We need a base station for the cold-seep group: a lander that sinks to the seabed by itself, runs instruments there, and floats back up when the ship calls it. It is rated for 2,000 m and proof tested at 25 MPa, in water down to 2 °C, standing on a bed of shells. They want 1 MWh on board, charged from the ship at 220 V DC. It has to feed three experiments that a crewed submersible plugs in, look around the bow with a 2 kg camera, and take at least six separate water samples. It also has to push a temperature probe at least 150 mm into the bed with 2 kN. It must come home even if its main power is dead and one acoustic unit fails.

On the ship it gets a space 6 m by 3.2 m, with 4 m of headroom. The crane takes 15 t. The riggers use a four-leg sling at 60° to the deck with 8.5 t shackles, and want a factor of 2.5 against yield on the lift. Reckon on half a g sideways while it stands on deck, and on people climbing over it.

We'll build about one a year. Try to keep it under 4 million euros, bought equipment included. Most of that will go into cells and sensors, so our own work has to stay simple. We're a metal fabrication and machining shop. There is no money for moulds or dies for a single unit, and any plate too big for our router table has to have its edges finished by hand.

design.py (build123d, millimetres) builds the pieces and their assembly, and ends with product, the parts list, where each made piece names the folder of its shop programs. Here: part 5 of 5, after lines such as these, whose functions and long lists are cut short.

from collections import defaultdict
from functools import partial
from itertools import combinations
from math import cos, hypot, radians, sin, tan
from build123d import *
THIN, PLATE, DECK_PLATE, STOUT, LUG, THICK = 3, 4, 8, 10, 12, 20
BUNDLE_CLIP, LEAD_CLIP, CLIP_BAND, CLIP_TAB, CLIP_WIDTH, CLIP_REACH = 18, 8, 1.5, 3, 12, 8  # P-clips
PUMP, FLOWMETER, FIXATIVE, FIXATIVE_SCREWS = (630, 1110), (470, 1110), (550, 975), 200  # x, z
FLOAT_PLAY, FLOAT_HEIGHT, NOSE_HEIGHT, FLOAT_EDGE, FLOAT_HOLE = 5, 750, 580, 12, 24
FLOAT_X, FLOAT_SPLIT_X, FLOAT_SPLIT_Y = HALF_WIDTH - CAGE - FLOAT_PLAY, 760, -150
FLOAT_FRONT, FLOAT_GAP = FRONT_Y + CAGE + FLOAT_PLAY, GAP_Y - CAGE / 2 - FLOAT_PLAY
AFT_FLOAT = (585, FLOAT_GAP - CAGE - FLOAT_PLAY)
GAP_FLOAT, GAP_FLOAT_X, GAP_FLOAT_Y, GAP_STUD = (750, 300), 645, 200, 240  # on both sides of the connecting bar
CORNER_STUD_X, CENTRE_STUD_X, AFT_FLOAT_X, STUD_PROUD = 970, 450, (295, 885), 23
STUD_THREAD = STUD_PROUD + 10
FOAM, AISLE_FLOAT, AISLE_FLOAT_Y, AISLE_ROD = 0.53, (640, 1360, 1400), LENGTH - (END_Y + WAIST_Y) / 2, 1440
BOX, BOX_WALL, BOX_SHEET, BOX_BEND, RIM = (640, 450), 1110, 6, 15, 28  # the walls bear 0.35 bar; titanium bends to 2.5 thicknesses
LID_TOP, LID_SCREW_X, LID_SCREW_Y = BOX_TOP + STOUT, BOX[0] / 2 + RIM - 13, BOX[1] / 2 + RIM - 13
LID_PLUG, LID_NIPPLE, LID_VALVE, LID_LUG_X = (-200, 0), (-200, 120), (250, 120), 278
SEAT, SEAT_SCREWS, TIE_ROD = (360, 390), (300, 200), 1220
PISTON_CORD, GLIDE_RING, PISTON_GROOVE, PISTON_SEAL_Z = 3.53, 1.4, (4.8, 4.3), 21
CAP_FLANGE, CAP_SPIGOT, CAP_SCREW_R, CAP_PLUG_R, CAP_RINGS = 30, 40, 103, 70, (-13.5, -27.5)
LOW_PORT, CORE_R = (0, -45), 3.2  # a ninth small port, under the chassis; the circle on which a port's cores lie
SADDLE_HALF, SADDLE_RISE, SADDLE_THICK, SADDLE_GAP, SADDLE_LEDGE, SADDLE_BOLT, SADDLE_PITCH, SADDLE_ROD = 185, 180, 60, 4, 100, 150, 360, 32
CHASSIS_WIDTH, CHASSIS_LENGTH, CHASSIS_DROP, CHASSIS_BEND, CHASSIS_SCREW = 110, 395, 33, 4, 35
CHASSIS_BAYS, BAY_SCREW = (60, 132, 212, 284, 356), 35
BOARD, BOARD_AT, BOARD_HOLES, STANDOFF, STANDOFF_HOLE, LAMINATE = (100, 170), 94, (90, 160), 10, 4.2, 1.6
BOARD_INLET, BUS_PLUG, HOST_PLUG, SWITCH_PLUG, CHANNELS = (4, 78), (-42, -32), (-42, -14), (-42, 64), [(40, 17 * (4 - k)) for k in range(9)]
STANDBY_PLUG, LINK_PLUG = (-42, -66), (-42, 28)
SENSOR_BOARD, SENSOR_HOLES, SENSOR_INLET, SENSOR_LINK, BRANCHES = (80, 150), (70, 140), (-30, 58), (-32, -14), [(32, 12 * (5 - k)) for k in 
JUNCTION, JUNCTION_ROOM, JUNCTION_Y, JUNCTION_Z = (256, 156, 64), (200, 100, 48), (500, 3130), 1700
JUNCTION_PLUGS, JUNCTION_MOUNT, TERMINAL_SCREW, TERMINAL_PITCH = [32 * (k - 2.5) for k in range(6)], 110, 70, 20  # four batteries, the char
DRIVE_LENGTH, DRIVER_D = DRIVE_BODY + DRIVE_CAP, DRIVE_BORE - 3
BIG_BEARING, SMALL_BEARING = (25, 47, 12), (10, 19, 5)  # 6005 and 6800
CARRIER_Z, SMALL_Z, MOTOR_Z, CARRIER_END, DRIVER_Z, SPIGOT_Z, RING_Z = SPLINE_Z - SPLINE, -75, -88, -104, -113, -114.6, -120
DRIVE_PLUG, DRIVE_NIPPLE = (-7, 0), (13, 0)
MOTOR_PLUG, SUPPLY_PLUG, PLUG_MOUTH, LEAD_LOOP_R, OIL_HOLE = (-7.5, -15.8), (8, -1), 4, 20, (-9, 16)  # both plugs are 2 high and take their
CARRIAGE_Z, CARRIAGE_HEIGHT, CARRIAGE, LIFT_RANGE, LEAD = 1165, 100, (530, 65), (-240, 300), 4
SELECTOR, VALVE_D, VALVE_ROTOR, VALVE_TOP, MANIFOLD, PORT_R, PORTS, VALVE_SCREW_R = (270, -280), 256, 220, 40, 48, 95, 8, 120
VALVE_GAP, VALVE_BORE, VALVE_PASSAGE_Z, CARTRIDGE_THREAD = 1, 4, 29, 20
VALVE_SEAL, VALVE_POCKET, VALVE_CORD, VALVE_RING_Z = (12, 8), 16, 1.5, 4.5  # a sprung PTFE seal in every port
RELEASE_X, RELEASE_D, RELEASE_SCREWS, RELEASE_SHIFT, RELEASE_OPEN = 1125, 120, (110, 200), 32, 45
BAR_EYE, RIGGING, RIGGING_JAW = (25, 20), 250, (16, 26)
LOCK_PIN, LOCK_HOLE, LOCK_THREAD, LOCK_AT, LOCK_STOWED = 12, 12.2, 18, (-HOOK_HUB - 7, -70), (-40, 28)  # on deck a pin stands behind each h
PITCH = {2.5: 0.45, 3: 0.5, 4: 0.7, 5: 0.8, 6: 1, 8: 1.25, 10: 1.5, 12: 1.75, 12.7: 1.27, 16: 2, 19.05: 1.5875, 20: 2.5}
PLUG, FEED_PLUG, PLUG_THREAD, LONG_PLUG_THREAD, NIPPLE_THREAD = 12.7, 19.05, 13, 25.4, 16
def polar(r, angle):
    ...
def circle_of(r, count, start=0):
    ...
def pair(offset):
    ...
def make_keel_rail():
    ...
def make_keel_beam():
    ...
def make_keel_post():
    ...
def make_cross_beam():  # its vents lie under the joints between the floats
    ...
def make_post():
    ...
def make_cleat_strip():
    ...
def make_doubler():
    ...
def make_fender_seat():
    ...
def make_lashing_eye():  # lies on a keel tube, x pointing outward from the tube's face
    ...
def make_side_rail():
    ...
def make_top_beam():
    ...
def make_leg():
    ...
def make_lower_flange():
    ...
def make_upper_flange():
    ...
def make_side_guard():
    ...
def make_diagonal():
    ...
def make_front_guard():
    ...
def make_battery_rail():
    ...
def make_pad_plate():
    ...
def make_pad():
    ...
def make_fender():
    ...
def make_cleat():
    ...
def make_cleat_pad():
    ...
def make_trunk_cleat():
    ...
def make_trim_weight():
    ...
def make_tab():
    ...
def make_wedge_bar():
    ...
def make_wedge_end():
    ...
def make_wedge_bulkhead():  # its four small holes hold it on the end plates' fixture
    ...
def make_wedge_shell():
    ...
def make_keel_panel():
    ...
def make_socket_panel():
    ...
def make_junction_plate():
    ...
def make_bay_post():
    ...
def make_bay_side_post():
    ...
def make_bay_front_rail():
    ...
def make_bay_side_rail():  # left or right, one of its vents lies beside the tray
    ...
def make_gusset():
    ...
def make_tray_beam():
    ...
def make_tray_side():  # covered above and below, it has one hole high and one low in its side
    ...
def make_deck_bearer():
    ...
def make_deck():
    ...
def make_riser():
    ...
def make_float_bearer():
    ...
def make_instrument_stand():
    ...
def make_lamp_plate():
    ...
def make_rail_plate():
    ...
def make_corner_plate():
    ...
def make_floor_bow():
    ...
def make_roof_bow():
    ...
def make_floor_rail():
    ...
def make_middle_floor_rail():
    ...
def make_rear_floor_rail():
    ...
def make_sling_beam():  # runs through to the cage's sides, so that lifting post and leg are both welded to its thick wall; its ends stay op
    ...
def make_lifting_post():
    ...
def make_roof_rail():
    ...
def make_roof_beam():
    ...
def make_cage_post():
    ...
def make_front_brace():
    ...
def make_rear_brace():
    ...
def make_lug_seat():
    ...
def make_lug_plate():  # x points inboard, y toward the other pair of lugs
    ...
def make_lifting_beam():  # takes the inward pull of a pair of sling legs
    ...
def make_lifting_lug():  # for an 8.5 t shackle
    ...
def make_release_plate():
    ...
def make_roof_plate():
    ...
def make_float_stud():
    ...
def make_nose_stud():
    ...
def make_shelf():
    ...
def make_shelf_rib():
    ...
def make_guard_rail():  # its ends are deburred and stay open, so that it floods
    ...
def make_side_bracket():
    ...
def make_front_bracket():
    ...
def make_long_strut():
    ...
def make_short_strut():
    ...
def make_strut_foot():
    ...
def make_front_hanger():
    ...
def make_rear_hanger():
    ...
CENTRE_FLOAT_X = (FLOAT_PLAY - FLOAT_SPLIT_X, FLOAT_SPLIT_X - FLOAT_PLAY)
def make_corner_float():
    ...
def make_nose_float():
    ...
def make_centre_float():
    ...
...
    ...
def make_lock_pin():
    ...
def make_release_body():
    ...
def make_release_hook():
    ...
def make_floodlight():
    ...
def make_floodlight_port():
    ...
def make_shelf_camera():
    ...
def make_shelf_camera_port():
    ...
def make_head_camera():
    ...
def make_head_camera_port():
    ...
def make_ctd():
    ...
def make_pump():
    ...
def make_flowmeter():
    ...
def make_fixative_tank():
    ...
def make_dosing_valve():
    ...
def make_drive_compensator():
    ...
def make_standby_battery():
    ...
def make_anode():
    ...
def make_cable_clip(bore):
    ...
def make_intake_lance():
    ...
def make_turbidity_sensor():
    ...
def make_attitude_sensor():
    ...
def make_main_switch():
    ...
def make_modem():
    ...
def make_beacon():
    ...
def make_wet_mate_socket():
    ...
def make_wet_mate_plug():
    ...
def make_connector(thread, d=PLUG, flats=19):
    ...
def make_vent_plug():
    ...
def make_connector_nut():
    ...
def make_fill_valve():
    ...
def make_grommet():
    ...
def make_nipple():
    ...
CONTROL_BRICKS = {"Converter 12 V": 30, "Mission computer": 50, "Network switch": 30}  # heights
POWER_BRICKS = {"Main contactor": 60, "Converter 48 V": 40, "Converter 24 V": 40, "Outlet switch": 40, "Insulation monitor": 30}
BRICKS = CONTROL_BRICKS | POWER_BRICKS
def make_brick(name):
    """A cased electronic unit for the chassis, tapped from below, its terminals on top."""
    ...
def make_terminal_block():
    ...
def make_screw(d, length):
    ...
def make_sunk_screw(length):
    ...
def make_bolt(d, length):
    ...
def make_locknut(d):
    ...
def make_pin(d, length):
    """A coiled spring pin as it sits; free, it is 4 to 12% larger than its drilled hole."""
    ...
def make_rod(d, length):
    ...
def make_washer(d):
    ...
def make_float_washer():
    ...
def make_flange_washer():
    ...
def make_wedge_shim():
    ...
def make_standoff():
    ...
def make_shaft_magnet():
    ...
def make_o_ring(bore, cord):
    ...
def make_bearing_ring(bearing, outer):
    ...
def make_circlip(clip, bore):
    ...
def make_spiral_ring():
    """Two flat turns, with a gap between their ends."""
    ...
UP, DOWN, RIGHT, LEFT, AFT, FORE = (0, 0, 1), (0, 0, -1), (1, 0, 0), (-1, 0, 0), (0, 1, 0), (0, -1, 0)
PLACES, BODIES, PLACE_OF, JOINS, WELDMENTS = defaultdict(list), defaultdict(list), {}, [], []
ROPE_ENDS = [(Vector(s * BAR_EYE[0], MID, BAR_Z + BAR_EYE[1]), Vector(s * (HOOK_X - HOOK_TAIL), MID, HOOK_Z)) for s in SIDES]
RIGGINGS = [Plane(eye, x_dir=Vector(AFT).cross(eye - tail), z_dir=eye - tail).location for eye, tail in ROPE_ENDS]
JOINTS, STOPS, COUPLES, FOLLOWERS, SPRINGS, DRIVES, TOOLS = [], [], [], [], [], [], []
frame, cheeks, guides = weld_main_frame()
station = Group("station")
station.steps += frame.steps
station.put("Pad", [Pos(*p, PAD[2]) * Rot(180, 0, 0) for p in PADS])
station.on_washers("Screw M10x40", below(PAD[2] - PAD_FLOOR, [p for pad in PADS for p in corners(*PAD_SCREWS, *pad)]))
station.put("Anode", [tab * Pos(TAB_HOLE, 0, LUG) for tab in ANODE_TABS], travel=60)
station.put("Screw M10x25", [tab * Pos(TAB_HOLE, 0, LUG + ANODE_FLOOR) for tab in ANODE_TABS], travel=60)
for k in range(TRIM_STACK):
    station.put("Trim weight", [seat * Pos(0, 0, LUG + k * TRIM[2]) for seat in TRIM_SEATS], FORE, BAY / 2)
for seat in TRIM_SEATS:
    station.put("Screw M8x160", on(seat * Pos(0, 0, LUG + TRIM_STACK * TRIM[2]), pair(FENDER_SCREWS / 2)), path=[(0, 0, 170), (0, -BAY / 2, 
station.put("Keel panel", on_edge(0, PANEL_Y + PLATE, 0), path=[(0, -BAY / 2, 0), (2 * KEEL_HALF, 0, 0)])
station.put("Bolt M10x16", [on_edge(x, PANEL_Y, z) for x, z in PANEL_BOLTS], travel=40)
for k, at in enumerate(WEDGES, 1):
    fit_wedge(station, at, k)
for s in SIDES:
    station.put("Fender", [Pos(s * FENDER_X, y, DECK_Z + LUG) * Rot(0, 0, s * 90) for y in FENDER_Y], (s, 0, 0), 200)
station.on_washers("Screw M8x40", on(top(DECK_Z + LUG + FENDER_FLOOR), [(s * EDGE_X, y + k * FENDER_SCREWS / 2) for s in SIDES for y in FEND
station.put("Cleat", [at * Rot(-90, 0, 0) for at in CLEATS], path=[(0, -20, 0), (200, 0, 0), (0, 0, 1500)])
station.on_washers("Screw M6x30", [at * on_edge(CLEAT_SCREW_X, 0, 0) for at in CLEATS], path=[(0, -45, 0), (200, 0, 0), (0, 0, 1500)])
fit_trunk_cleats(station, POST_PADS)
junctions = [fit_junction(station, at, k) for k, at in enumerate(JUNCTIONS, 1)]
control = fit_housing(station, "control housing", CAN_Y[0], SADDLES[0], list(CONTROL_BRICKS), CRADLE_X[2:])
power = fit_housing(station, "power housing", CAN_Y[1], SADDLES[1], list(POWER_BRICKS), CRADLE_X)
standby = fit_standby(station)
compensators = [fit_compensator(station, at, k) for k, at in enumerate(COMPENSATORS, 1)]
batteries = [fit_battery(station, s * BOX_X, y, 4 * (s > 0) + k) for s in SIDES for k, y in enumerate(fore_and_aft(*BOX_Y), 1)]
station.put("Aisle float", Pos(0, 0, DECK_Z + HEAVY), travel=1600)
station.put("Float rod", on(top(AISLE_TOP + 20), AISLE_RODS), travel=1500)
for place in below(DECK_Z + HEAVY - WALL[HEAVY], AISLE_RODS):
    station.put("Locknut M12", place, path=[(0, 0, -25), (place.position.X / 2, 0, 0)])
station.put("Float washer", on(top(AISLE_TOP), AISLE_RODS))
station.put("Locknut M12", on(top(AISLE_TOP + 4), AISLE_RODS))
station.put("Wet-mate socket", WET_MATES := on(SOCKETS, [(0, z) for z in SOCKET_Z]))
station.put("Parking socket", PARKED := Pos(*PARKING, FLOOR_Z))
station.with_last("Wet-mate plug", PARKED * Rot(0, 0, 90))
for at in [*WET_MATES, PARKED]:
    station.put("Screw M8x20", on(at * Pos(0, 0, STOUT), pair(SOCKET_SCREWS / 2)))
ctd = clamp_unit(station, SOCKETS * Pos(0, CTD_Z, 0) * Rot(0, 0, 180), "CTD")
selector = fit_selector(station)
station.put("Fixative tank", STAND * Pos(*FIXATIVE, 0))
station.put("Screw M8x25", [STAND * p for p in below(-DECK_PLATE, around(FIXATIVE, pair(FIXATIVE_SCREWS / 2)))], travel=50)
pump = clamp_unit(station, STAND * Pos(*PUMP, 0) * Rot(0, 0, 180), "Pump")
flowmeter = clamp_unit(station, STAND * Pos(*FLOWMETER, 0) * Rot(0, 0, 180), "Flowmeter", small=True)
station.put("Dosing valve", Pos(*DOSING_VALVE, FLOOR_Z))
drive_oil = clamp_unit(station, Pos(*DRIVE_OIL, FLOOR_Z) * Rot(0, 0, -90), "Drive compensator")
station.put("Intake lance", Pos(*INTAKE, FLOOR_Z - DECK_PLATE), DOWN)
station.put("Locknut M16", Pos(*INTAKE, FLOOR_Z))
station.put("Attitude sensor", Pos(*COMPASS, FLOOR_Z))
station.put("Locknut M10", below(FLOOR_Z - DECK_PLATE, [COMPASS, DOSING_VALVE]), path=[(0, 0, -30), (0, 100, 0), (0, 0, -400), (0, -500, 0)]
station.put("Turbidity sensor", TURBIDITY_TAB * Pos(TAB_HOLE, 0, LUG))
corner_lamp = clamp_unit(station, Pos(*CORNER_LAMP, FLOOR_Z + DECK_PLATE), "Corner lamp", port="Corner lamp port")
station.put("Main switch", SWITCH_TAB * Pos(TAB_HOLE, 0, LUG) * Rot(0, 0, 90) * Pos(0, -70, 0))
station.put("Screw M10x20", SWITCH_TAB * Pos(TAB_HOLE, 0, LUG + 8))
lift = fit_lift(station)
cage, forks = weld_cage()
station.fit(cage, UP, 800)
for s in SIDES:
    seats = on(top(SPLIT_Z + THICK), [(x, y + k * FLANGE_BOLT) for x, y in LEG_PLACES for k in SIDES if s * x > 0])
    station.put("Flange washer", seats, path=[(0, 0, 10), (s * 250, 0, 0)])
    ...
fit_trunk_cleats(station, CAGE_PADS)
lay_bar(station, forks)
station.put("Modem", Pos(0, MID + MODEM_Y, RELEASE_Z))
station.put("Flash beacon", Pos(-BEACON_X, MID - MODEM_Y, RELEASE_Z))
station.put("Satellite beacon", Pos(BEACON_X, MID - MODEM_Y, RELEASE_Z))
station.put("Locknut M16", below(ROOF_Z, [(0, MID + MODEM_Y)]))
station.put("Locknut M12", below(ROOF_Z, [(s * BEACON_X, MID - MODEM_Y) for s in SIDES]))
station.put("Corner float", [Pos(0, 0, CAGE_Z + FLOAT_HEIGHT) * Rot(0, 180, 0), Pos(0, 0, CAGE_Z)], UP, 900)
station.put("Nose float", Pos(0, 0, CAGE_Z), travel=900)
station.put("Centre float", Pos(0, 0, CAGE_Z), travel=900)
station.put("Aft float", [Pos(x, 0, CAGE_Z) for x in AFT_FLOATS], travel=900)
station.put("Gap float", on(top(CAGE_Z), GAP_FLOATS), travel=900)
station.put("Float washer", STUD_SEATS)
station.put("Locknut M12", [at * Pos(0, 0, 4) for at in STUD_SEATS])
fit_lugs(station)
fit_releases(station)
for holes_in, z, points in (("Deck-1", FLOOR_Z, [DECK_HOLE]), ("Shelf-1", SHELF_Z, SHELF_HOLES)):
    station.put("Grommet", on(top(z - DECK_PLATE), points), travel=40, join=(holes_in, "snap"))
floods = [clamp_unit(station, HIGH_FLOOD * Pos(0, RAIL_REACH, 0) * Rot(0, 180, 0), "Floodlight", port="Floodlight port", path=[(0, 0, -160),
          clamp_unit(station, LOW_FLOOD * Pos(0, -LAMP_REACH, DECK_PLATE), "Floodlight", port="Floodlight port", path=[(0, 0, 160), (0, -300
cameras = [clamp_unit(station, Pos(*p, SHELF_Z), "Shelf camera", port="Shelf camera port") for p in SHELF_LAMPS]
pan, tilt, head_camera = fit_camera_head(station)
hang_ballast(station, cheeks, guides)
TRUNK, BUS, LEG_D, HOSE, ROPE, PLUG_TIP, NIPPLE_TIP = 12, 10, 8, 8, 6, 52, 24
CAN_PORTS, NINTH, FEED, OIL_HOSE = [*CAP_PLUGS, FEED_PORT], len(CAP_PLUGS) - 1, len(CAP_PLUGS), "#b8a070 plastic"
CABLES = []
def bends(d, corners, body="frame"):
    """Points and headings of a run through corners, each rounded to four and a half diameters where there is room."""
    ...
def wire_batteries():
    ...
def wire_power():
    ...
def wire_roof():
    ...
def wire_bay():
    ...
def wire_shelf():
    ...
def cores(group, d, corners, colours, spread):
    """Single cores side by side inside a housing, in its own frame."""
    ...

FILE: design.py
def wire_insides():
    poles, signals, data, floor = ("red", "black"), ("yellow", "orange", "white", "green"), ("blue", "white"), DECK_PLATE + BOX_WALL - 25
    for battery in batteries:
        for d, colours, aside, spread in ((3, poles, 1.5, 3.2), (1.4, signals, -1.5, 1.6)):
            x, y = LID_PLUG[0] + aside, LID_PLUG[1]
            cores(battery, d, [(-110, y, floor + aside), (x, y, floor + aside), (x, y, LID_TOP - LONG_PLUG_THREAD)], colours, (0, spread, 0))
    for box in junctions:
        for k, plug in enumerate(JUNCTION_PLUGS):
            for d, colours, aside, spread in ((3, poles, 2, 4), (1.4, signals, -2.5, 1.6)):
                x, z, way = plug + aside, JUNCTION[2] / 2, TERMINAL_PITCH * (k - 2.5) + aside
                cores(box, d, [(x, LONG_PLUG_THREAD - JUNCTION[1] / 2, z), (x, -42, z), (way, -26, z), (way, -18, z)], colours, (0, 0, spread))
    for drive in (lift, selector, pan, tilt):  # each set of leads has a loop, so that it is plugged in before the board and the cap go on
        x, y, z = SUPPLY_PLUG[0], SUPPLY_PLUG[1] + PLUG_MOUTH, SPIGOT_Z - 1
        loop = [(*DRIVE_PLUG, PLUG_THREAD - DRIVE_LENGTH), (*DRIVE_PLUG, z - 2), (DRIVE_PLUG[0], 14, z - 2), (x, 14, z), (x, y, z)]
        cores(drive, 1.4, loop, (*poles, "white", "green"), (1.5, 1.5, 0))
        for aside, colour in zip((-1.5, 0, 1.5), ("yellow", "green", "blue")):
            x, y, z = MOTOR_PLUG[0] - PLUG_MOUTH, MOTOR_PLUG[1] - aside, (DRIVER_Z + CARRIER_END) / 2
            loop = [(*polar(LEAD_LOOP_R + aside, angle), z) for angle in (200, 160, 120, 80)] + [(*polar(15 + aside, 40), height) for height in (z, CARRIER_END)]
            cores(drive, 1.4, [(x, y, DRIVER_Z + 1), (x - 3, y, DRIVER_Z + 1), *loop], [colour], (0, 0, 0))

    def terminal(can, unit, x=0, y=0):
        height = BRICKS[unit] + STOUT if unit in BRICKS else 2 * LAMINATE
        return (can.at.inverse() * can.units[unit] * Pos(x, y, height)).position

    supply, bus, host, switches, reserve, link = (terminal(control, "Control board", *p) for p in (BOARD_INLET, BUS_PLUG, HOST_PLUG, SWITCH_PLUG, STANDBY_PLUG, LINK_PLUG))
    head_drives, bay_drives, flood_1, flood_2, converter, pump_out, valve_out, lamp_out, modem_out = (terminal(control, "Control board", *p) for p in CHANNELS)
    inlet_12, link_12 = (terminal(control, "Sensor board", *p) for p in (SENSOR_INLET, SENSOR_LINK))
    *shelf_outs, head_out, ctd_out, probe_out, attitude_out, flow_out, turbidity_out, network_out, computer_out = (terminal(control, "Sensor board", *p) for p in BRANCHES)
    volts_12, computer, network = (terminal(control, unit) for unit in CONTROL_BRICKS)
    contactor, volts_48, volts_24, outlets, monitor = (terminal(power, unit) for unit in POWER_BRICKS)

    # PTFE cores: 4 across is 6 mm2 (40 A), 3 is 2.5 mm2 (20 A), 1.6 is 0.75 mm2 (7 A), 1.4 is 0.5 mm2. The fullest port has twelve thin ones, a bundle 8 across.
    def feeds(*ends, d=1.6):
        return [(d, poles, end) for end in ends]

    def lines(*ends):
        return [(1.4, data, end) for end in ends]

    # The pairs of each bulkhead port, then those from unit to unit
    ports = [(control, FEED, feeds(supply, d=4)),
             (control, 0, feeds(bay_drives) + lines(bus)),  # lift
             (control, 1, feeds(flood_1, flood_2)),
             (control, 2, feeds(*shelf_outs) + 3 * lines(network)),  # shelf cameras
             (control, 3, feeds(head_drives, head_out) + lines(bus, network)),  # pan, tilt, head camera
             (control, 4, feeds(modem_out, ctd_out) + lines(bus, computer, computer)),
             (control, 5, feeds(probe_out, attitude_out) + lines(switches, switches, computer)),  # and the reed switches
             (control, 6, feeds(bay_drives, pump_out, valve_out, lamp_out) + lines(bus)),  # selector first
             (control, 7, feeds(reserve) + lines(network, bus)),  # data trunk
             (control, NINTH, feeds(flow_out, turbidity_out) + lines(computer, switches)),  # and the level switch
             (power, FEED, feeds(volts_24, d=4)),
             *((power, port, feeds(contactor, d=3) + lines(monitor, monitor)) for port in (0, 3)),  # 220 V, loop, CAN
             *((power, port, feeds(outlets, d=3) + lines(outlets)) for port in (1, 4, 5, 6)),
             (power, 2, lines(monitor, monitor)),  # main switch: loop, and the standby battery's enable
             (power, 7, feeds(monitor) + lines(outlets, monitor)),  # data trunk
             (power, NINTH, feeds(volts_24, monitor) + lines(monitor))]  # standby battery: charge, output, enable
    links = [(control, 1.6, poles, [(converter, volts_12), (volts_12, inlet_12), (computer, computer_out), (network, network_out)]),
             (control, 1.4, data, [(computer, network), (computer, host)]), (control, 1.4, (*data, "black"), [(link, link_12)]),
             (power, 3, poles, [(contactor, volts_48), (contactor, volts_24), (volts_48, outlets)]),
             (power, 1.4, data, [(contactor, monitor), (monitor, contactor)])]  # measuring leads; the contactor's coil
    for can, port, pairs in ports:
        (x, y), s = CAN_PORTS[port], 1 if CAN_PORTS[port][0] > 0 else -1
        z, slots = -CAP_SPIGOT - (10 if port == NINTH else 18), iter(circle_of(CORE_R, 2 * len(pairs)))
        for d, colours, end in pairs:
            if end is supply:  # the board's inlet lies right under its port
                way = []
            elif end.Y > -CHASSIS_DROP:
                way = [(s * 60, -60, z)] * (y < -40) + [(s * 68, 52, z)] * (y < 30) + [(end.X, 66, end.Z)]
            else:
                way = [(s * 68, 45, z)] * (y > 40) + [(s * 62, -60, z)] * (y > -40) + [(x, -65, z)] * (port == NINTH) + [(end.X, -70, end.Z)]
            for colour, (u, v) in zip(colours, slots):
                run = [Vector(u, v) + p for p in [(x, y, CAP_FLANGE - PLUG_THREAD), (x, y, z), *way]]
                cores(can, d, [*run, end + Vector(u, 0, v)], [colour], (0, 0, 0))
    for can, d, colours, runs in links:
        for k, ends in enumerate(runs, 1):
            start, end = (p + Vector(7 * k * (1 if colours == poles else -1) * (p.Y > 0), 0, 0) for p in ends)
            edge = 62 if end.X > 0 else -62
            way = [(end.X, 58, end.Z)] if end.Y > -CHASSIS_DROP else [(edge, 50, end.Z), (edge, -62, end.Z), (end.X, -62, end.Z)]
            cores(can, d, [start, (start.X, 58, start.Z), *way, end], colours, (d + 0.2, 0, 0))


def hang_ropes():
    """Each rope holds a hook's tail up while the bar hangs in the releases; its rigging screw sets the hook level."""
    for side, rigging, (_, tail) in zip(("left", "right"), RIGGINGS, ROPE_ENDS):
        eye = (rigging * Pos(0, 0, -RIGGING)).position
        out, way = Vector(0, 30, 0), (tail - eye).normalized() * 70
        ends = bends(ROPE, [eye, eye + out, eye + out + way], "bar") + bends(ROPE, [tail + out - way, tail + out, tail], f"hook {side}")
        CABLES.append({"d": ROPE, "finish": "stainless steel", "through": ends})


for harness in (wire_batteries, wire_power, wire_roof, wire_bay, wire_shelf, wire_insides, hang_ropes):
    harness()

# ================================================================ what each piece is

def made(names, material, finish):
    return {name: {"folder": name.lower().replace(" ", "_"), "material": material, "finish": finish} for name in names.split(", ")}


def bought(what, finish, grams=None, material=None, **more):
    return {"bought": what, "finish": finish, **({"grams": grams} if grams else {}), **({"material": material} if material else {}), **more}


def thread(d, z0, z1, male=True, at=(0, 0), pitch=None):
    return {"male": male, "d": d, "pitch": pitch or PITCH[d], "from": [*at, z0], "to": [*at, z1]}


def standard(name):
    kind, size = name.rsplit(" ", 1)
    norm = {"Screw": "ISO4762", "Sunk screw": "ISO10642", "Bolt": "ISO4017", "Locknut": "ISO7040", "Washer": "ISO7089", "Pin": "coiled spring pin ISO 8748"}[kind]
    return bought(f"{norm} {size}", "stainless steel", material="stainless steel 316")


def foam(width, length, height):
    """Syntactic foam is cast, cut and coated by its maker; the shop has none."""
    return bought(f"syntactic foam buoyancy block, {FOAM} g/cm3, 30 MPa, coated", "#cfe0ea paint", round(width * length * height * FOAM / 1000, -3), "epoxy filled with hollow glass microspheres")


def brick(what, grams):
    return bought(what, "aluminium", grams, "aluminium", threads=[thread(4, 0, 9, False, p) for p in pair(BAY_SCREW)])


RELEASE, LEAD_SET, MOTOR_KIT = "acoustic release actuator, 2500 kg, own battery", "lead screw Tr20x4 with flanged nut, ends machined", "frameless brushless motor 38x16, 24 V 36 W, 0.23 N m"
FLOOD, CAMERA, HEAD_CAMERA, LAMP = "deep-sea LED floodlight 24 V 100 W", "deep-sea camera 12 V 5 W", "deep-sea zoom camera 12 V 6 W", "deep-sea LED lamp 24 V 15 W"
JUMPER = "wet-mate jumper plug with grab handle, 12 ways, latched in its parking socket"
PIECES = {
    **made("Keel rail, Keel beam, Keel post, Cross beam, Side rail, Post, Top beam, Cleat strip, Doubler, Fender seat, Float bearer, Head rib, Carriage spine, "
           "Pan stop, Leg, Lower flange, Upper flange, Side guard, Diagonal, Front guard, Battery rail, Pad plate, Tab, Wedge bar, Socket panel, Junction plate, "
           "Bay post, Bay side post, Bay front rail, Bay side rail, Gusset, Tray beam, Tray side, Deck bearer, Deck, Riser, Instrument stand, Lamp plate, "
           "Rail plate, Corner plate, Floor bow, Roof bow, Floor rail, Roof rail, Roof beam, Cage post, Front brace, Rear brace, Lifting lug, Release plate, "
           "Roof plate, Shelf, Shelf rib, Guard rail, Side bracket, Front bracket, Strut foot, Front hanger, Rear hanger, Compensator seat, Compensator foot, "
           "Hook beam, Hook cheek, Carriage plate, Carriage web, Lift head, Switch rail, Tilt bracket, Camera plate, Drive housing, Drive cap, Housing tube, "
           "Blind cap, Connector cap, Cleat pad, Lug seat, Lug plate, Lifting beam, Tilt stop, Sling beam, Lifting post, Middle floor rail, Rear floor rail, Lashing eye", "titanium grade 2", "black paint"),
    **made("Wedge end, Wedge bulkhead, Wedge shell, Keel panel, Box base, Box wall, Box neck, Box rim, Box lid, Box lug", "titanium grade 2", "#8a97a0 paint"),
    **made("Float stud, Nose stud, Long strut, Short strut, Compensator spacer, Drive base, Pillar, Head pillar, Upright, Upright foot, Upright plug, Probe tube, "
           "Ballast hook, Guide pin, Bar fork, Connecting bar, Compensator plate, Compensator cover, Spring bar, Spring keeper, Piston", "titanium grade 2", "titanium"),
    **made("Output shaft, Rotor shaft, Screw coupling, Hook axle", "stainless steel 316", "stainless steel"),
    **made("Motor carrier, Cradle", "aluminium 6061-T6", "aluminium"),
    **made("Chassis", "aluminium 5052-H32", "aluminium"),
    **made("Pad, Fender", "HDPE", "white plastic"),
    **made("Cleat, Ring clamp, Small clamp, Guide bush, Screw foot, Hook bush, Valve body, Valve rotor, Manifold", "acetal (POM)", "white plastic"),
    **made("Junction box, Trunk cleat", "acetal (POM)", "black plastic"),
    **made("Valve seal", "PTFE", "white plastic"),
    **made("Junction lid", "PET", "clear"),
    **made("Compensator spring", "stainless steel 316", "dark green plastic"),
    **made("Valve spring", "stainless steel 304", "dark green plastic"),
    **made("Ballast, Ballast eye, Trim weight", "mild steel S235", "dark grey paint"),
    **made("Control board, Sensor board, Driver board", "FR4", "green plastic"),
    **{f"{colour} {part}": {"folder": part.replace(" ", "_"), "material": "acetal (POM)", "finish": f"{colour.lower()} plastic"} for colour in ("White", "Black") for part in ("saddle", "saddle cap")},
    **{name: standard(name) for name in PLACES if name.rsplit(" ", 1)[0] in ("Screw", "Sunk screw", "Bolt", "Locknut", "Washer", "Pin") and name[-1].isdigit()},
    **{f"{part} {ratio}": bought(f"strain wave reducer component set, size 17, {ratio}:1", "steel", grams, "steel") for ratio in (50, 100) for part, grams in (("Flexspline", 40), ("Circular spline", 65), ("Wave generator", 65))},
    **{f"{name} bearing {side}": bought(f"BEARING {size}", "steel") for name, size in (("Output", 6005), ("Rotor", 6800)) for side in ("inner", "outer")},
    "Corner float": foam(FLOAT_X - FLOAT_SPLIT_X, FLOAT_GAP - FLOAT_FRONT - 70, FLOAT_HEIGHT),
    "Nose float": foam(2 * CENTRE_FLOAT_X[1], FLOAT_SPLIT_Y - FLOAT_FRONT, NOSE_HEIGHT),
    "Centre float": foam(2 * CENTRE_FLOAT_X[1], FLOAT_GAP - FLOAT_SPLIT_Y, FLOAT_HEIGHT),
    "Aft float": foam(*AFT_FLOAT, FLOAT_HEIGHT),
    "Aisle float": foam(*AISLE_FLOAT),
    "Gap float": foam(*GAP_FLOAT, FLOAT_HEIGHT),
    "Float washer": bought("ISO 7094 washer 12", "stainless steel", material="stainless steel 316"),
    "Flange washer": bought("DIN 7349 heavy washer 20", "stainless steel", material="stainless steel 316"),
    "Wedge shim": bought("shim washers 10.5 x 30, stacked to suit", "stainless steel", 20, "stainless steel 316"),
    "Anode": bought("zinc anode, bolt-on, 2.6 kg", "zinc steel", 2600, "zinc"),
    "Rigging screw": bought("rigging screw M10, jaw and eye, with lock nuts", "stainless steel", 380, "stainless steel 316"),
    "Lock pin": bought("locking pin 12 with knob and M12 end", "stainless steel", 180, "stainless steel 316", threads=[thread(LOCK_PIN, 3 - GRIP, -GRIP - LOCK_THREAD)]),
    **{name: bought(f"cushioned P-clip {bore}", "black plastic", grams, "PA6") for name, bore, grams in (("Bundle clip", BUNDLE_CLIP, 3), ("Lead clip", LEAD_CLIP, 1))},
    "Cell stack": bought("pressure-tolerant lithium battery module 220 V 125 kWh in oil, with protection board on CAN, thermistors, fuse, interlocked contactor and lifting eyes", "dark blue plastic", 500000),  # 5 t in all with boxes and oil
    "Standby battery": bought("subsea standby battery 24 V 14 Ah in its pressure case, lithium, with charger, protection board, thermistor, 5 A fuse and enable input", "titanium", 4200, "titanium"),
    "Compensator tube": bought("wound phenolic cylinder tube 230 x 10, bore finished H9, cut to length, chamfered and cross-drilled", "#9a4a28 plastic", 10200, "phenolic laminate"),
    **{f"{name} rod": bought(f"ROD M{d}x{length}", "stainless steel", material="stainless steel 316") for name, d, length in (("Tie", 12, TIE_ROD), ("Saddle", 10, SADDLE_ROD), ("Float", 12, AISLE_ROD), ("Stop", 16, STOP_ROD))},
    "Standoff": bought("STANDOFF M3x10", "stainless steel"),
    "Shaft magnet": bought("MAGNET 6x2.5", "nickel"),
    "Drive O-ring": bought("ORING 56.5x2", "black rubber", material="rubber NBR"),
    "Housing O-ring": bought("ORING 181x5.33", "black rubber", material="rubber NBR"),
    "Back-up ring": bought("PTFE back-up ring 181.4 x 190 x 1.5, scarf cut", "white plastic", 8, "PTFE", flexible=True),
    "Compensator O-ring": bought("ORING 215.3x5.33", "black rubber", material="rubber NBR"),  # stretched 3% on to its groove
    "Piston O-ring": bought("ORING 221x3.53", "black rubber", material="rubber NBR"),
    "Glide ring": bought("PTFE piston seal ring 230 x 4.6 x 1.4", "white plastic", 10, "PTFE", flexible=True),
    "Guide band": bought("PTFE guide strip 9.5 x 2.5, scarf cut, sprung into its groove", "white plastic", 36, "PTFE", flexible=True),
    "Keeper nut": bought("prevailing-torque flange nut DIN 6927 M16", "stainless steel", 40, "stainless steel 316", threads=[thread(16, 0, 16, False)]),
    "Box O-ring": bought("O-ring 683x3.53, laid in the rim's groove", "black rubber", 26, "rubber NBR"),
    "Junction O-ring": bought("O-ring 196x3.53, laid in the box's groove", "black rubber", 8, "rubber NBR"),
    "Valve O-ring": bought("ORING 9.5x1.5", "black rubber", material="rubber NBR"),
    "Valve plug": bought("hexagon socket plug 1/2-20 UNF, set with PTFE tape", "titanium", 5, "titanium", threads=[thread(PLUG, 0, -VALVE_PLUG)]),
    "Grommet": bought("rubber grommet for a hole of 70 in 8 mm plate", "black rubber", 28, "rubber EPDM"),
    "Lip seal": bought("rotary shaft seal 35x47x7", "black rubber", 8, "rubber NBR"),
    "Circlip 47": bought("circlip DIN 472 47x1.75", "blackened steel", 6, "spring steel", flexible=True),
    "Circlip 19": bought("two-turn spiral retaining ring 19x1, a circlip without lugs, 1.9 wide, for a DIN 472 groove", "blackened steel", 1, "spring steel", flexible=True),
    "Stator": bought(MOTOR_KIT, "copper", 65, "steel"),
    "Rotor": bought(MOTOR_KIT, "steel", 30, "steel"),
    "Lead screw": bought(LEAD_SET, "stainless steel", 2600, "stainless steel 316"),
    "Lead nut": bought(LEAD_SET, "bronze", 300, "phosphor bronze"),
    "Release body": bought(RELEASE, "yellow paint", 27800, "titanium"),
    "Release hook": bought(RELEASE, "titanium", 200, "titanium"),
    **{name: bought(f"subsea bulkhead connector 1/2-20 UNF x {length} with face seal and keyed plug, power and signal ways, 600 V 20 A", "black rubber", 90, "titanium", threads=[thread(PLUG, 0, -length)])
       for name, length in (("Connector", PLUG_THREAD), ("Long connector", LONG_PLUG_THREAD))},
    "Charging socket": bought("subsea bulkhead connector 1/2-20 UNF with face seal and sealing cap, 600 V 20 A", "black rubber", 90, "titanium", threads=[thread(PLUG, 0, -LONG_PLUG_THREAD)]),
    "Feed connector": bought("subsea bulkhead connector 3/4-16 UNF with face seal and keyed plug, 2 ways, 600 V 40 A", "black rubber", 170, "titanium", threads=[thread(FEED_PLUG, 0, -PLUG_THREAD)]),
    "Vent plug": bought("subsea vent and vacuum test plug 1/2-20 UNF with face seal", "titanium", 30, "titanium", threads=[thread(PLUG, 0, -PLUG_THREAD)]),
    "Connector nut": bought("thin nut 1/2-20 UNF", "stainless steel", 12, "stainless steel 316", threads=[thread(PLUG, 0, 8, False)]),
    "Fill valve": bought("oil fill and bleed valve M8 with bonded seal, relieves at 0.3 bar", "stainless steel", 50, "stainless steel 316", threads=[thread(8, 0, -STOUT)]),
    "Nipple": bought("hose nipple M8 with bonded seal", "stainless steel", 10, "stainless steel 316", threads=[thread(8, 0, -NIPPLE_THREAD)]),
    "Wet-mate socket": bought("wet-mate connector socket, flanged, 12 ways", "titanium", 1200, "titanium"),
    "Parking socket": bought(JUMPER, "titanium", 900, "titanium"),
    "Wet-mate plug": bought(JUMPER, "titanium", 1300, "titanium"),
    "Terminal block": bought("terminal block, 6 groups of 2 power and 4 signal ways, 600 V 30 A", "grey plastic", 180, "PA6"),
    "Floodlight": bought(FLOOD, "titanium", 2200, "titanium"),
    "Floodlight port": bought(FLOOD, "clear", 210, "glass"),
    "Shelf camera": bought(CAMERA, "dark grey paint", 1300, "titanium"),
    "Shelf camera port": bought(CAMERA, "clear", 70, "glass"),
    "Corner lamp": bought(LAMP, "dark grey paint", 1200, "titanium"),
    "Corner lamp port": bought(LAMP, "clear", 70, "glass"),
    "Head camera": bought(HEAD_CAMERA, "dark grey paint", 700, "titanium"),
    "Head camera port": bought(HEAD_CAMERA, "clear", 40, "glass"),
    "CTD": bought("CTD sensor 12 V 1 W", "titanium", 2300, "titanium"),
    "Pump": bought("oil-filled sampling pump 24 V 30 W", "white plastic", 3500, "acetal (POM)"),
    "Flowmeter": bought("flowmeter sensor 12 V 1 W", "white plastic", 400, "acetal (POM)"),
    "Dosing valve": bought("oil-filled three-way solenoid valve 24 V 8 W, M10", "white plastic", 600, "acetal (POM)", threads=[thread(10, 0, -22)]),
    "Drive compensator": bought("rolling-diaphragm oil compensator 0.4 l, 0.3 bar, with level switch", "black plastic", 1500, "acetal (POM)"),
    "Fixative tank": bought("fixative bag in its case, 2 l", "white plastic", 2600, "HDPE", threads=[thread(8, 0, 20, False, p) for p in pair(FIXATIVE_SCREWS / 2)]),
    "Filter cartridge": bought("filter cartridge 47 mm with check valve, M10", "white plastic", 220, "PP", threads=[thread(10, 0, -CARTRIDGE_THREAD)]),
    "Sample bag": bought("sample bag 0.5 l in its vented tube, with clamp collar for an outlet of 12 mm", "white plastic", 110, "PP"),
    "Intake lance": bought("intake lance with strainer, M16", "titanium", 800, "titanium", threads=[thread(16, 0, 30)]),
    "Probe head": bought("sediment temperature probe 12 V 1 W", "titanium", 2800, "titanium"),
    "Reed switch": bought("potted reed switch", "black plastic", 25, "PA6"),
    "Lift magnet": bought("potted switch magnet, M6", "black plastic", 50, "PA6", threads=[thread(6, 0, -8)]),
    "Turbidity sensor": bought("turbidity sensor 12 V 1 W", "titanium", 450, "titanium", threads=[thread(10, 0, -LUG)]),
    "Attitude sensor": bought("attitude sensor 12 V 1 W", "white plastic", 900, "acetal (POM)", threads=[thread(10, 0, -22)]),
    "Main switch": bought("magnetic main switch, two poles, potted", "white plastic", 500, "acetal (POM)"),
    "Modem": bought("acoustic modem 24 V 40 W", "black paint", 6500, "titanium", threads=[thread(16, 0, -33)]),
    "Flash beacon": bought("flashing beacon, own battery", "titanium", 1500, "titanium", threads=[thread(12, 0, -27)]),
    "Satellite beacon": bought("satellite beacon, own battery", "titanium", 1600, "titanium", threads=[thread(12, 0, -27)]),
    "Mission computer": brick("mission computer with two drives, 12 V 8 W", 450),
    "Network switch": brick("network switch 12 V 3 W", 220),
    "Main contactor": brick("main contactor with fuse, 300 V DC 20 A", 550),
    "Converter 48 V": brick("isolated DC converter 220 V to 48 V 600 W", 480),
    "Converter 24 V": brick("isolated DC converter 220 V to 24 V 600 W", 480),
    "Converter 12 V": brick("isolated DC converter 24 V to 12 V 100 W", 300),
    "Outlet switch": brick("four fused and switched 48 V outlets with Ethernet switch, 5 W", 350),
    "Insulation monitor": brick("insulation and leak monitor with latching fail-safe interlock relay, CAN and RS-485, supply 24 V 2 W", 200),
}
for stud, length in (("Float stud", FLOAT_HEIGHT), ("Nose stud", NOSE_HEIGHT)):
    PIECES[stud]["threads"] = [thread(12, length + STUD_PROUD, length + STUD_PROUD - STUD_THREAD)]
SHAPES = {}


def copies(name, piece):
    placed = [at * piece for at in PLACES[name]]
    SHAPES.update({f"{name}-{k}": copy for k, copy in enumerate(placed, 1)})
    return placed


def seams(names):
    """Every two members of a weldment that abut are welded; those that only meet edge to edge are not."""
    boxes = {name: SHAPES[name].bounding_box(optimal=False) for name in names}

    def touch(a, b):
        shared = sorted(min(highs) - max(lows) for lows, highs in zip(zip(boxes[a].min, boxes[b].min), zip(boxes[a].max, boxes[b].max)))
        return shared[0] > -0.1 and shared[1] > 0.1 and SHAPES[a].distance_to(SHAPES[b]) < 0.01

    return [[a, b, "weld"] for a, b in combinations(names, 2) if touch(a, b)]


if __name__ == "__main__":
    assembly = Compound(children=[
        *copies("Keel rail", make_keel_rail()),  # Keel rail
        *copies("Keel beam", make_keel_beam()),  # Keel beam
        *copies("Pad plate", make_pad_plate()),  # Pad plate
        *copies("Tab", make_tab()),  # Tab
        *copies("Keel post", make_keel_post()),  # Keel post
        *copies("Fender seat", make_fender_seat()),  # Fender seat
        *copies("Lashing eye", make_lashing_eye()),  # Lashing eye
        *copies("Cross beam", make_cross_beam()),  # Cross beam
        *copies("Side rail", make_side_rail()),  # Side rail
        *copies("Wedge bar", make_wedge_bar()),  # Wedge bar
        *copies("Hook beam", make_hook_beam()),  # Hook beam
        *copies("Hook cheek", make_hook_cheek()),  # Hook cheek
        *copies("Doubler", make_doubler()),  # Doubler
        *copies("Guide pin", make_guide_pin()),  # Guide pin
        *copies("Float bearer", make_float_bearer()),  # Float bearer
        *copies("Bay post", make_bay_post()),  # Bay post
        *copies("Bay side post", make_bay_side_post()),  # Bay side post
        *copies("Bay front rail", make_bay_front_rail()),  # Bay front rail
        *copies("Bay side rail", make_bay_side_rail()),  # Bay side rail
        *copies("Gusset", make_gusset()),  # Gusset
        *copies("Tray beam", make_tray_beam()),  # Tray beam
        *copies("Tray side", make_tray_side()),  # Tray side
        *copies("Deck bearer", make_deck_bearer()),  # Deck bearer
        *copies("Deck", make_deck()),  # Deck
        *copies("Riser", make_riser()),  # Riser
        *copies("Instrument stand", make_instrument_stand()),  # Instrument stand
        *copies("Corner plate", make_corner_plate()),  # Corner plate
        *copies("Battery rail", make_battery_rail()),  # Battery rail
        *copies("Compensator seat", make_compensator_seat()),  # Compensator seat
        *copies("Post", make_post()),  # Post
        *copies("Cleat strip", make_cleat_strip()),  # Cleat strip
        *copies("Cleat pad", make_cleat_pad()),  # Cleat pad
        *copies("Top beam", make_top_beam()),  # Top beam
        *copies("Diagonal", make_diagonal()),  # Diagonal
        *copies("Side guard", make_side_guard()),  # Side guard
        *copies("Front guard", make_front_guard()),  # Front guard
        *copies("Junction plate", make_junction_plate()),  # Junction plate
        *copies("Socket panel", make_socket_panel()),  # Socket panel
        *copies("Strut foot", make_strut_foot()),  # Strut foot
        *copies("Leg", make_leg()),  # Leg
        *copies("Lower flange", make_lower_flange()),  # Lower flange
        *copies("Pad", make_pad()),  # Pad
        *copies("Washer M10", make_washer(10)),  # Washer M10
        *copies("Screw M10x40", make_screw(10, 40)),  # Screw M10x40
        *copies("Anode", make_anode()),  # Anode
        *copies("Screw M10x25", make_screw(10, 25)),  # Screw M10x25
        *copies("Trim weight", make_trim_weight()),  # Trim weight
        *copies("Screw M8x160", make_screw(8, 160)),  # Screw M8x160
        *copies("Keel panel", make_keel_panel()),  # Keel panel
        *copies("Bolt M10x16", make_bolt(10, 16)),  # Bolt M10x16
        *copies("Wedge bulkhead", make_wedge_bulkhead()),  # Wedge bulkhead
        *copies("Wedge shell", make_wedge_shell()),  # Wedge shell
        *copies("Wedge end", make_wedge_end()),  # Wedge end
        *copies("Wedge shim", make_wedge_shim()),  # Wedge shim
        *copies("Bolt M10x20", make_bolt(10, 20)),  # Bolt M10x20
        *copies("Fender", make_fender()),  # Fender
        *copies("Washer M8", make_washer(8)),  # Washer M8
        *copies("Screw M8x40", make_screw(8, 40)),  # Screw M8x40
        *copies("Cleat", make_cleat()),  # Cleat
        *copies("Washer M6", make_washer(6)),  # Washer M6
        *copies("Screw M6x30", make_screw(6, 30)),  # Screw M6x30
        *copies("Trunk cleat", make_trunk_cleat()),  # Trunk cleat
        *copies("Junction box", make_junction_box()),  # Junction box
        *copies("Terminal block", make_terminal_block()),  # Terminal block
        *copies("Screw M4x14", make_screw(4, 14)),  # Screw M4x14
        *copies("Charging socket", make_connector(LONG_PLUG_THREAD)),  # Charging socket
        *copies("Long connector", make_connector(LONG_PLUG_THREAD)),  # Long connector
        *copies("Nipple", make_nipple()),  # Nipple
        *copies("Junction O-ring", make_junction_o_ring()),  # Junction O-ring
        *copies("Junction lid", make_junction_lid()),  # Junction lid
        *copies("Washer M5", make_washer(5)),  # Washer M5
        *copies("Screw M5x30", make_screw(5, 30)),  # Screw M5x30
        *copies("Screw M6x20", make_screw(6, 20)),  # Screw M6x20
        *copies("Housing tube", make_housing_tube()),  # Housing tube
        *copies("Blind cap", make_blind_cap()),  # Blind cap
        *copies("Housing O-ring", make_o_ring(181, RING_CORD)),  # Housing O-ring
        *copies("Back-up ring", make_back_up_ring()),  # Back-up ring
        *copies("Vent plug", make_vent_plug()),  # Vent plug
        *copies("Screw M6x45", make_screw(6, 45)),  # Screw M6x45
        *copies("Connector cap", make_connector_cap()),  # Connector cap
        *copies("Connector", make_connector(PLUG_THREAD)),  # Connector
        *copies("Feed connector", make_connector(PLUG_THREAD, FEED_PLUG, 27)),  # Feed connector
        *copies("Chassis", make_chassis()),  # Chassis
        *copies("Screw M6x12", make_screw(6, 12)),  # Screw M6x12
        *copies("Cradle", make_cradle()),  # Cradle
        *copies("Screw M4x10", make_screw(4, 10)),  # Screw M4x10
        *copies("Standoff", make_standoff()),  # Standoff
        *copies("Control board", make_control_board()),  # Control board
        *copies("Sensor board", make_sensor_board()),  # Sensor board
        *copies("Screw M3x8", make_screw(3, 8)),  # Screw M3x8
        *copies("Network switch", make_brick("Network switch")),  # Network switch
        *copies("Mission computer", make_brick("Mission computer")),  # Mission computer
        *copies("Converter 12 V", make_brick("Converter 12 V")),  # Converter 12 V
        *copies("White saddle", make_saddle()),  # White saddle
        *copies("Black saddle", make_saddle()),  # Black saddle
        *copies("White saddle cap", make_saddle_cap()),  # White saddle cap
        *copies("Saddle rod", make_rod(10, SADDLE_ROD)),  # Saddle rod
        *copies("Locknut M10", make_locknut(10)),  # Locknut M10
        *copies("Black saddle cap", make_saddle_cap()),  # Black saddle cap
        *copies("Insulation monitor", make_brick("Insulation monitor")),  # Insulation monitor
        *copies("Outlet switch", make_brick("Outlet switch")),  # Outlet switch
        *copies("Converter 24 V", make_brick("Converter 24 V")),  # Converter 24 V
        *copies("Converter 48 V", make_brick("Converter 48 V")),  # Converter 48 V
        *copies("Main contactor", make_brick("Main contactor")),  # Main contactor
        *copies("Standby battery", make_standby_battery()),  # Standby battery

        *copies("Compensator foot", make_compensator_foot()),  # Compensator foot
        *copies("Tie rod", make_rod(12, TIE_ROD)),  # Tie rod
        *copies("Compensator spacer", make_compensator_spacer()),  # Compensator spacer
        *copies("Compensator plate", make_compensator_plate()),  # Compensator plate
        *copies("Compensator O-ring", make_o_ring(221, RING_CORD)),  # Compensator O-ring
        *copies("Compensator tube", make_compensator_tube()),  # Compensator tube
        *copies("Compensator cover", make_compensator_cover()),  # Compensator cover
        *copies("Spring bar", make_spring_bar()),  # Spring bar
        *copies("Spring keeper", make_spring_keeper()),  # Spring keeper
        *copies("Piston", make_piston()),  # Piston
        *copies("Piston O-ring", make_o_ring(221, PISTON_CORD)),  # Piston O-ring
        *copies("Glide ring", make_glide_ring()),  # Glide ring
        *copies("Guide band", make_guide_band()),  # Guide band
        *copies("Keeper nut", make_keeper_nut()),  # Keeper nut
        *copies("Stop rod", make_rod(16, STOP_ROD)),  # Stop rod
        *copies("Locknut M16", make_locknut(16)),  # Locknut M16
        *copies("Compensator spring", make_compensator_spring()),  # Compensator spring
        *copies("Locknut M12", make_locknut(12)),  # Locknut M12
        *copies("Box base", make_box_base()),  # Box base
        *copies("Box wall", make_box_wall()),  # Box wall
        *copies("Box neck", make_box_neck()),  # Box neck
        *copies("Box rim", make_box_rim()),  # Box rim
        *copies("Cell stack", make_cell_stack()),  # Cell stack
        *copies("Box O-ring", make_box_o_ring()),  # Box O-ring
        *copies("Box lid", make_box_lid()),  # Box lid
        *copies("Box lug", make_box_lug()),  # Box lug
        *copies("Connector nut", make_connector_nut()),  # Connector nut
        *copies("Fill valve", make_fill_valve()),  # Fill valve
        *copies("Screw M8x25", make_screw(8, 25)),  # Screw M8x25
        *copies("Screw M12x25", make_screw(12, 25)),  # Screw M12x25
        *copies("Aisle float", make_aisle_float()),  # Aisle float
        *copies("Float rod", make_rod(12, AISLE_ROD)),  # Float rod
        *copies("Float washer", make_float_washer()),  # Float washer
        *copies("Wet-mate socket", make_wet_mate_socket()),  # Wet-mate socket
        *copies("Parking socket", make_wet_mate_socket()),  # Parking socket
        *copies("Wet-mate plug", make_wet_mate_plug()),  # Wet-mate plug
        *copies("Screw M8x20", make_screw(8, 20)),  # Screw M8x20
        *copies("CTD", make_ctd()),  # CTD
        *copies("Ring clamp", make_ring_clamp()),  # Ring clamp
        *copies("Screw M6x70", make_screw(6, 70)),  # Screw M6x70
        *copies("Drive housing", make_drive_housing()),  # Drive housing
        *copies("Lip seal", make_lip_seal()),  # Lip seal
        *copies("Output bearing outer", make_bearing_ring(BIG_BEARING, True)),  # Output bearing outer
        *copies("Output bearing inner", make_bearing_ring(BIG_BEARING, False)),  # Output bearing inner
        *copies("Circlip 47", make_circlip(BIG_CLIP, 41)),  # Circlip 47
        *copies("Output shaft", make_output_shaft()),  # Output shaft
        *copies("Pin 3x12", make_pin(3, 12)),  # Pin 3x12
        *copies("Flexspline 100", make_flexspline()),  # Flexspline 100
        *copies("Circular spline 100", make_circular_spline()),  # Circular spline 100
        *copies("Motor carrier", make_motor_carrier()),  # Motor carrier
        *copies("Stator", make_stator()),  # Stator
        *copies("Rotor bearing outer", make_bearing_ring(SMALL_BEARING, True)),  # Rotor bearing outer
        *copies("Rotor bearing inner", make_bearing_ring(SMALL_BEARING, False)),  # Rotor bearing inner
        *copies("Circlip 19", make_spiral_ring()),  # Circlip 19
        *copies("Rotor shaft", make_rotor_shaft()),  # Rotor shaft
        *copies("Rotor", make_rotor()),  # Rotor
        *copies("Shaft magnet", make_shaft_magnet()),  # Shaft magnet
        *copies("Wave generator 100", make_wave_generator()),  # Wave generator 100
        *copies("Pin 2x14", make_pin(2, 14)),  # Pin 2x14
        *copies("Screw M3x50", make_screw(3, 50)),  # Screw M3x50
        *copies("Drive cap", make_drive_cap()),  # Drive cap
        *copies("Drive O-ring", make_o_ring(56.5, 2)),  # Drive O-ring
        *copies("Driver board", make_driver_board()),  # Driver board
        *copies("Screw M2.5x6", make_screw(2.5, 6)),  # Screw M2.5x6
        *copies("Screw M4x20", make_screw(4, 20)),  # Screw M4x20
        *copies("Drive base", make_drive_base()),  # Drive base
        *copies("Pillar", make_pillar()),  # Pillar
        *copies("Screw M8x90", make_screw(8, 90)),  # Screw M8x90
        *copies("Valve body", make_valve_body()),  # Valve body
        *copies("Locknut M6", make_locknut(6)),  # Locknut M6
        *copies("Screw M5x16", make_screw(5, 16)),  # Screw M5x16
        *copies("Valve rotor", make_valve_rotor()),  # Valve rotor
        *copies("Valve plug", make_valve_plug()),  # Valve plug
        *copies("Manifold", make_manifold()),  # Manifold
        *copies("Valve spring", make_valve_spring()),  # Valve spring
        *copies("Valve seal", make_valve_seal()),  # Valve seal
        *copies("Valve O-ring", make_o_ring(9.5, VALVE_CORD)),  # Valve O-ring
        *copies("Screw M6x65", make_screw(6, 65)),  # Screw M6x65
        *copies("Filter cartridge", make_filter_cartridge()),  # Filter cartridge
        *copies("Sample bag", make_sample_bag()),  # Sample bag
        *copies("Fixative tank", make_fixative_tank()),  # Fixative tank
        *copies("Pump", make_pump()),  # Pump
        *copies("Flowmeter", make_flowmeter()),  # Flowmeter
        *copies("Small clamp", make_small_clamp()),  # Small clamp
        *copies("Dosing valve", make_dosing_valve()),  # Dosing valve
        *copies("Drive compensator", make_drive_compensator()),  # Drive compensator
        *copies("Intake lance", make_intake_lance()),  # Intake lance
        *copies("Attitude sensor", make_attitude_sensor()),  # Attitude sensor
        *copies("Turbidity sensor", make_turbidity_sensor()),  # Turbidity sensor
        *copies("Corner lamp", make_shelf_camera()),  # Corner lamp
        *copies("Corner lamp port", make_shelf_camera_port()),  # Corner lamp port
        *copies("Main switch", make_main_switch()),  # Main switch
        *copies("Screw M10x20", make_screw(10, 20)),  # Screw M10x20
        *copies("Upright foot", make_upright_foot()),  # Upright foot
        *copies("Upright", make_upright()),  # Upright
        *copies("Upright plug", make_upright_plug()),  # Upright plug
        *copies("Pin 12x90", make_pin(12, 90)),  # Pin 12x90
        *copies("Screw M8x16", make_screw(8, 16)),  # Screw M8x16
        *copies("Screw foot", make_screw_foot()),  # Screw foot
        *copies("Screw M5x20", make_screw(5, 20)),  # Screw M5x20
        *copies("Carriage plate", make_carriage_plate()),  # Carriage plate
        *copies("Carriage web", make_carriage_web()),  # Carriage web
        *copies("Carriage spine", make_carriage_spine()),  # Carriage spine
        *copies("Probe tube", make_probe_tube()),  # Probe tube
        *copies("Guide bush", make_guide_bush()),  # Guide bush
        *copies("Lift magnet", make_lift_magnet()),  # Lift magnet
        *copies("Lead nut", make_lead_nut()),  # Lead nut
        *copies("Lead screw", make_lead_screw()),  # Lead screw
        *copies("Probe head", make_probe_head()),  # Probe head
        *copies("Screw M6x35", make_screw(6, 35)),  # Screw M6x35
        *copies("Switch rail", make_switch_rail()),  # Switch rail
        *copies("Reed switch", make_reed_switch()),  # Reed switch
        *copies("Lead clip", make_cable_clip(LEAD_CLIP)),  # Lead clip
        *copies("Flexspline 50", make_flexspline()),  # Flexspline 50
        *copies("Circular spline 50", make_circular_spline()),  # Circular spline 50
        *copies("Wave generator 50", make_wave_generator()),  # Wave generator 50
        *copies("Lift head", make_lift_head()),  # Lift head
        *copies("Head rib", make_head_rib()),  # Head rib
        *copies("Screw coupling", make_screw_coupling()),  # Screw coupling
        *copies("Pin 5x28", make_pin(5, 28)),  # Pin 5x28
        *copies("Floor bow", make_floor_bow()),  # Floor bow
        *copies("Floor rail", make_floor_rail()),  # Floor rail
        *copies("Sling beam", make_sling_beam()),  # Sling beam
        *copies("Middle floor rail", make_middle_floor_rail()),  # Middle floor rail
        *copies("Rear floor rail", make_rear_floor_rail()),  # Rear floor rail
        *copies("Bar fork", make_bar_fork()),  # Bar fork
        *copies("Upper flange", make_upper_flange()),  # Upper flange
        *copies("Front hanger", make_front_hanger()),  # Front hanger
        *copies("Rear hanger", make_rear_hanger()),  # Rear hanger
        *copies("Shelf", make_shelf()),  # Shelf
        *copies("Shelf rib", make_shelf_rib()),  # Shelf rib
        *copies("Lamp plate", make_lamp_plate()),  # Lamp plate
        *copies("Float stud", make_float_stud()),  # Float stud
        *copies("Nose stud", make_nose_stud()),  # Nose stud
        *copies("Cage post", make_cage_post()),  # Cage post
        *copies("Lifting post", make_lifting_post()),  # Lifting post
        *copies("Roof bow", make_roof_bow()),  # Roof bow
        *copies("Roof rail", make_roof_rail()),  # Roof rail
        *copies("Roof beam", make_roof_beam()),  # Roof beam
        *copies("Front brace", make_front_brace()),  # Front brace
        *copies("Rear brace", make_rear_brace()),  # Rear brace
        *copies("Lug seat", make_lug_seat()),  # Lug seat
        *copies("Release plate", make_release_plate()),  # Release plate
        *copies("Roof plate", make_roof_plate()),  # Roof plate
        *copies("Side bracket", make_side_bracket()),  # Side bracket
        *copies("Front bracket", make_front_bracket()),  # Front bracket
        *copies("Guard rail", make_guard_rail()),  # Guard rail
        *copies("Rail plate", make_rail_plate()),  # Rail plate
        *copies("Flange washer", make_flange_washer()),  # Flange washer
        *copies("Long strut", make_long_strut()),  # Long strut
        *copies("Bolt M12x16", make_bolt(12, 16)),  # Bolt M12x16
        *copies("Short strut", make_short_strut()),  # Short strut
        *copies("Connecting bar", make_connecting_bar()),  # Connecting bar
        *copies("Pin 10x30", make_pin(10, 30)),  # Pin 10x30
        *copies("Rigging screw", make_rigging_screw()),  # Rigging screw
        *copies("Corner float", make_corner_float()),  # Corner float
        *copies("Nose float", make_nose_float()),  # Nose float
        *copies("Centre float", make_centre_float()),  # Centre float
        *copies("Aft float", make_aft_float()),  # Aft float
        *copies("Gap float", make_gap_float()),  # Gap float
        *copies("Lifting beam", make_lifting_beam()),  # Lifting beam
        *copies("Lug plate", make_lug_plate()),  # Lug plate
        *copies("Lifting lug", make_lifting_lug()),  # Lifting lug
        *copies("Bolt M20x50", make_bolt(20, 50)),  # Bolt M20x50
        *copies("Release body", make_release_body()),  # Release body
        *copies("Release hook", make_release_hook()),  # Release hook
        *copies("Modem", make_modem()),  # Modem
        *copies("Flash beacon", make_beacon()),  # Flash beacon
        *copies("Satellite beacon", make_beacon()),  # Satellite beacon
        *copies("Grommet", make_grommet()),  # Grommet
        *copies("Floodlight", make_floodlight()),  # Floodlight
        *copies("Floodlight port", make_floodlight_port()),  # Floodlight port
        *copies("Shelf camera", make_shelf_camera()),  # Shelf camera
        *copies("Shelf camera port", make_shelf_camera_port()),  # Shelf camera port
        *copies("Pan stop", make_pan_stop()),  # Pan stop
        *copies("Sunk screw M5x20", make_sunk_screw(20)),  # Sunk screw M5x20
        *copies("Head pillar", make_head_pillar()),  # Head pillar
        *copies("Screw M8x55", make_screw(8, 55)),  # Screw M8x55
        *copies("Bundle clip", make_cable_clip(BUNDLE_CLIP)),  # Bundle clip
        *copies("Tilt bracket", make_tilt_bracket()),  # Tilt bracket
        *copies("Locknut M8", make_locknut(8)),  # Locknut M8
        *copies("Screw M5x12", make_screw(5, 12)),  # Screw M5x12
        *copies("Tilt stop", make_tilt_stop()),  # Tilt stop
        *copies("Camera plate", make_camera_plate()),  # Camera plate
        *copies("Sunk screw M5x16", make_sunk_screw(16)),  # Sunk screw M5x16
        *copies("Head camera", make_head_camera()),  # Head camera
        *copies("Head camera port", make_head_camera_port()),  # Head camera port
        *copies("Ballast", make_ballast()),  # Ballast
        *copies("Ballast eye", make_ballast_eye()),  # Ballast eye
        *copies("Ballast hook", make_ballast_hook()),  # Ballast hook
        *copies("Hook bush", make_hook_bush()),  # Hook bush
        *copies("Hook axle", make_hook_axle()),  # Hook axle
        *copies("Pin 12x45", make_pin(12, 45)),  # Pin 12x45
        *copies("Lock pin", make_lock_pin()),  # Lock pin
    ])

    product = {
        "name": "Deep-sea seabed base station",
        "yearly": 1,
        "pieces": PIECES,
        "bodies": {"frame": [], **{body: names for body, names in BODIES.items() if body != "frame"}},
        "joins": JOINS + [seam for names in WELDMENTS for seam in seams(names)],
        "joints": JOINTS,
        "stops": STOPS,
        "couples": COUPLES,
        "followers": FOLLOWERS,
        "springs": SPRINGS,
        "drives": DRIVES,
        "tools": TOOLS,
        "cables": CABLES,
        "order": station.steps,
        "digs": ["Probe head-1"],
        "show": [
            {"light": True, "seconds": 0.4},
            {"move": {"pan": 70, "tilt": 35}, "seconds": 1},
            {"move": {"pan": -110, "tilt": -60, "lift": LIFT_RANGE[0], "piston 1": -60, "piston 2": -60}, "seconds": 1.5},
            {"move": {"selector": 180}, "seconds": 1},
            {"move": {"pan": 0, "tilt": 0, "lift": LIFT_RANGE[1]}, "seconds": 1.5},
            {"move": {"release left": RELEASE_OPEN, "release right": RELEASE_OPEN}, "seconds": 1.2},
        ],
        "spec": {"grams": 11900000,
                 "volts": 220, "ip": 68,
                 "loads": [{"on": "Probe head-1", "newtons": 2000, "way": UP}],
                 "flows": [{"of": "water", "bar": 2, "bore": VALVE_BORE, "open": {"selector": 360 / PORTS}, "shut": {"selector": 0},
                            "in": selector.point(0, 0, VALVE_TOP + MANIFOLD + 15), "out": selector.point(*VALVE_PORTS[1], VALVE_TOP + MANIFOLD + 120)}]},
    }
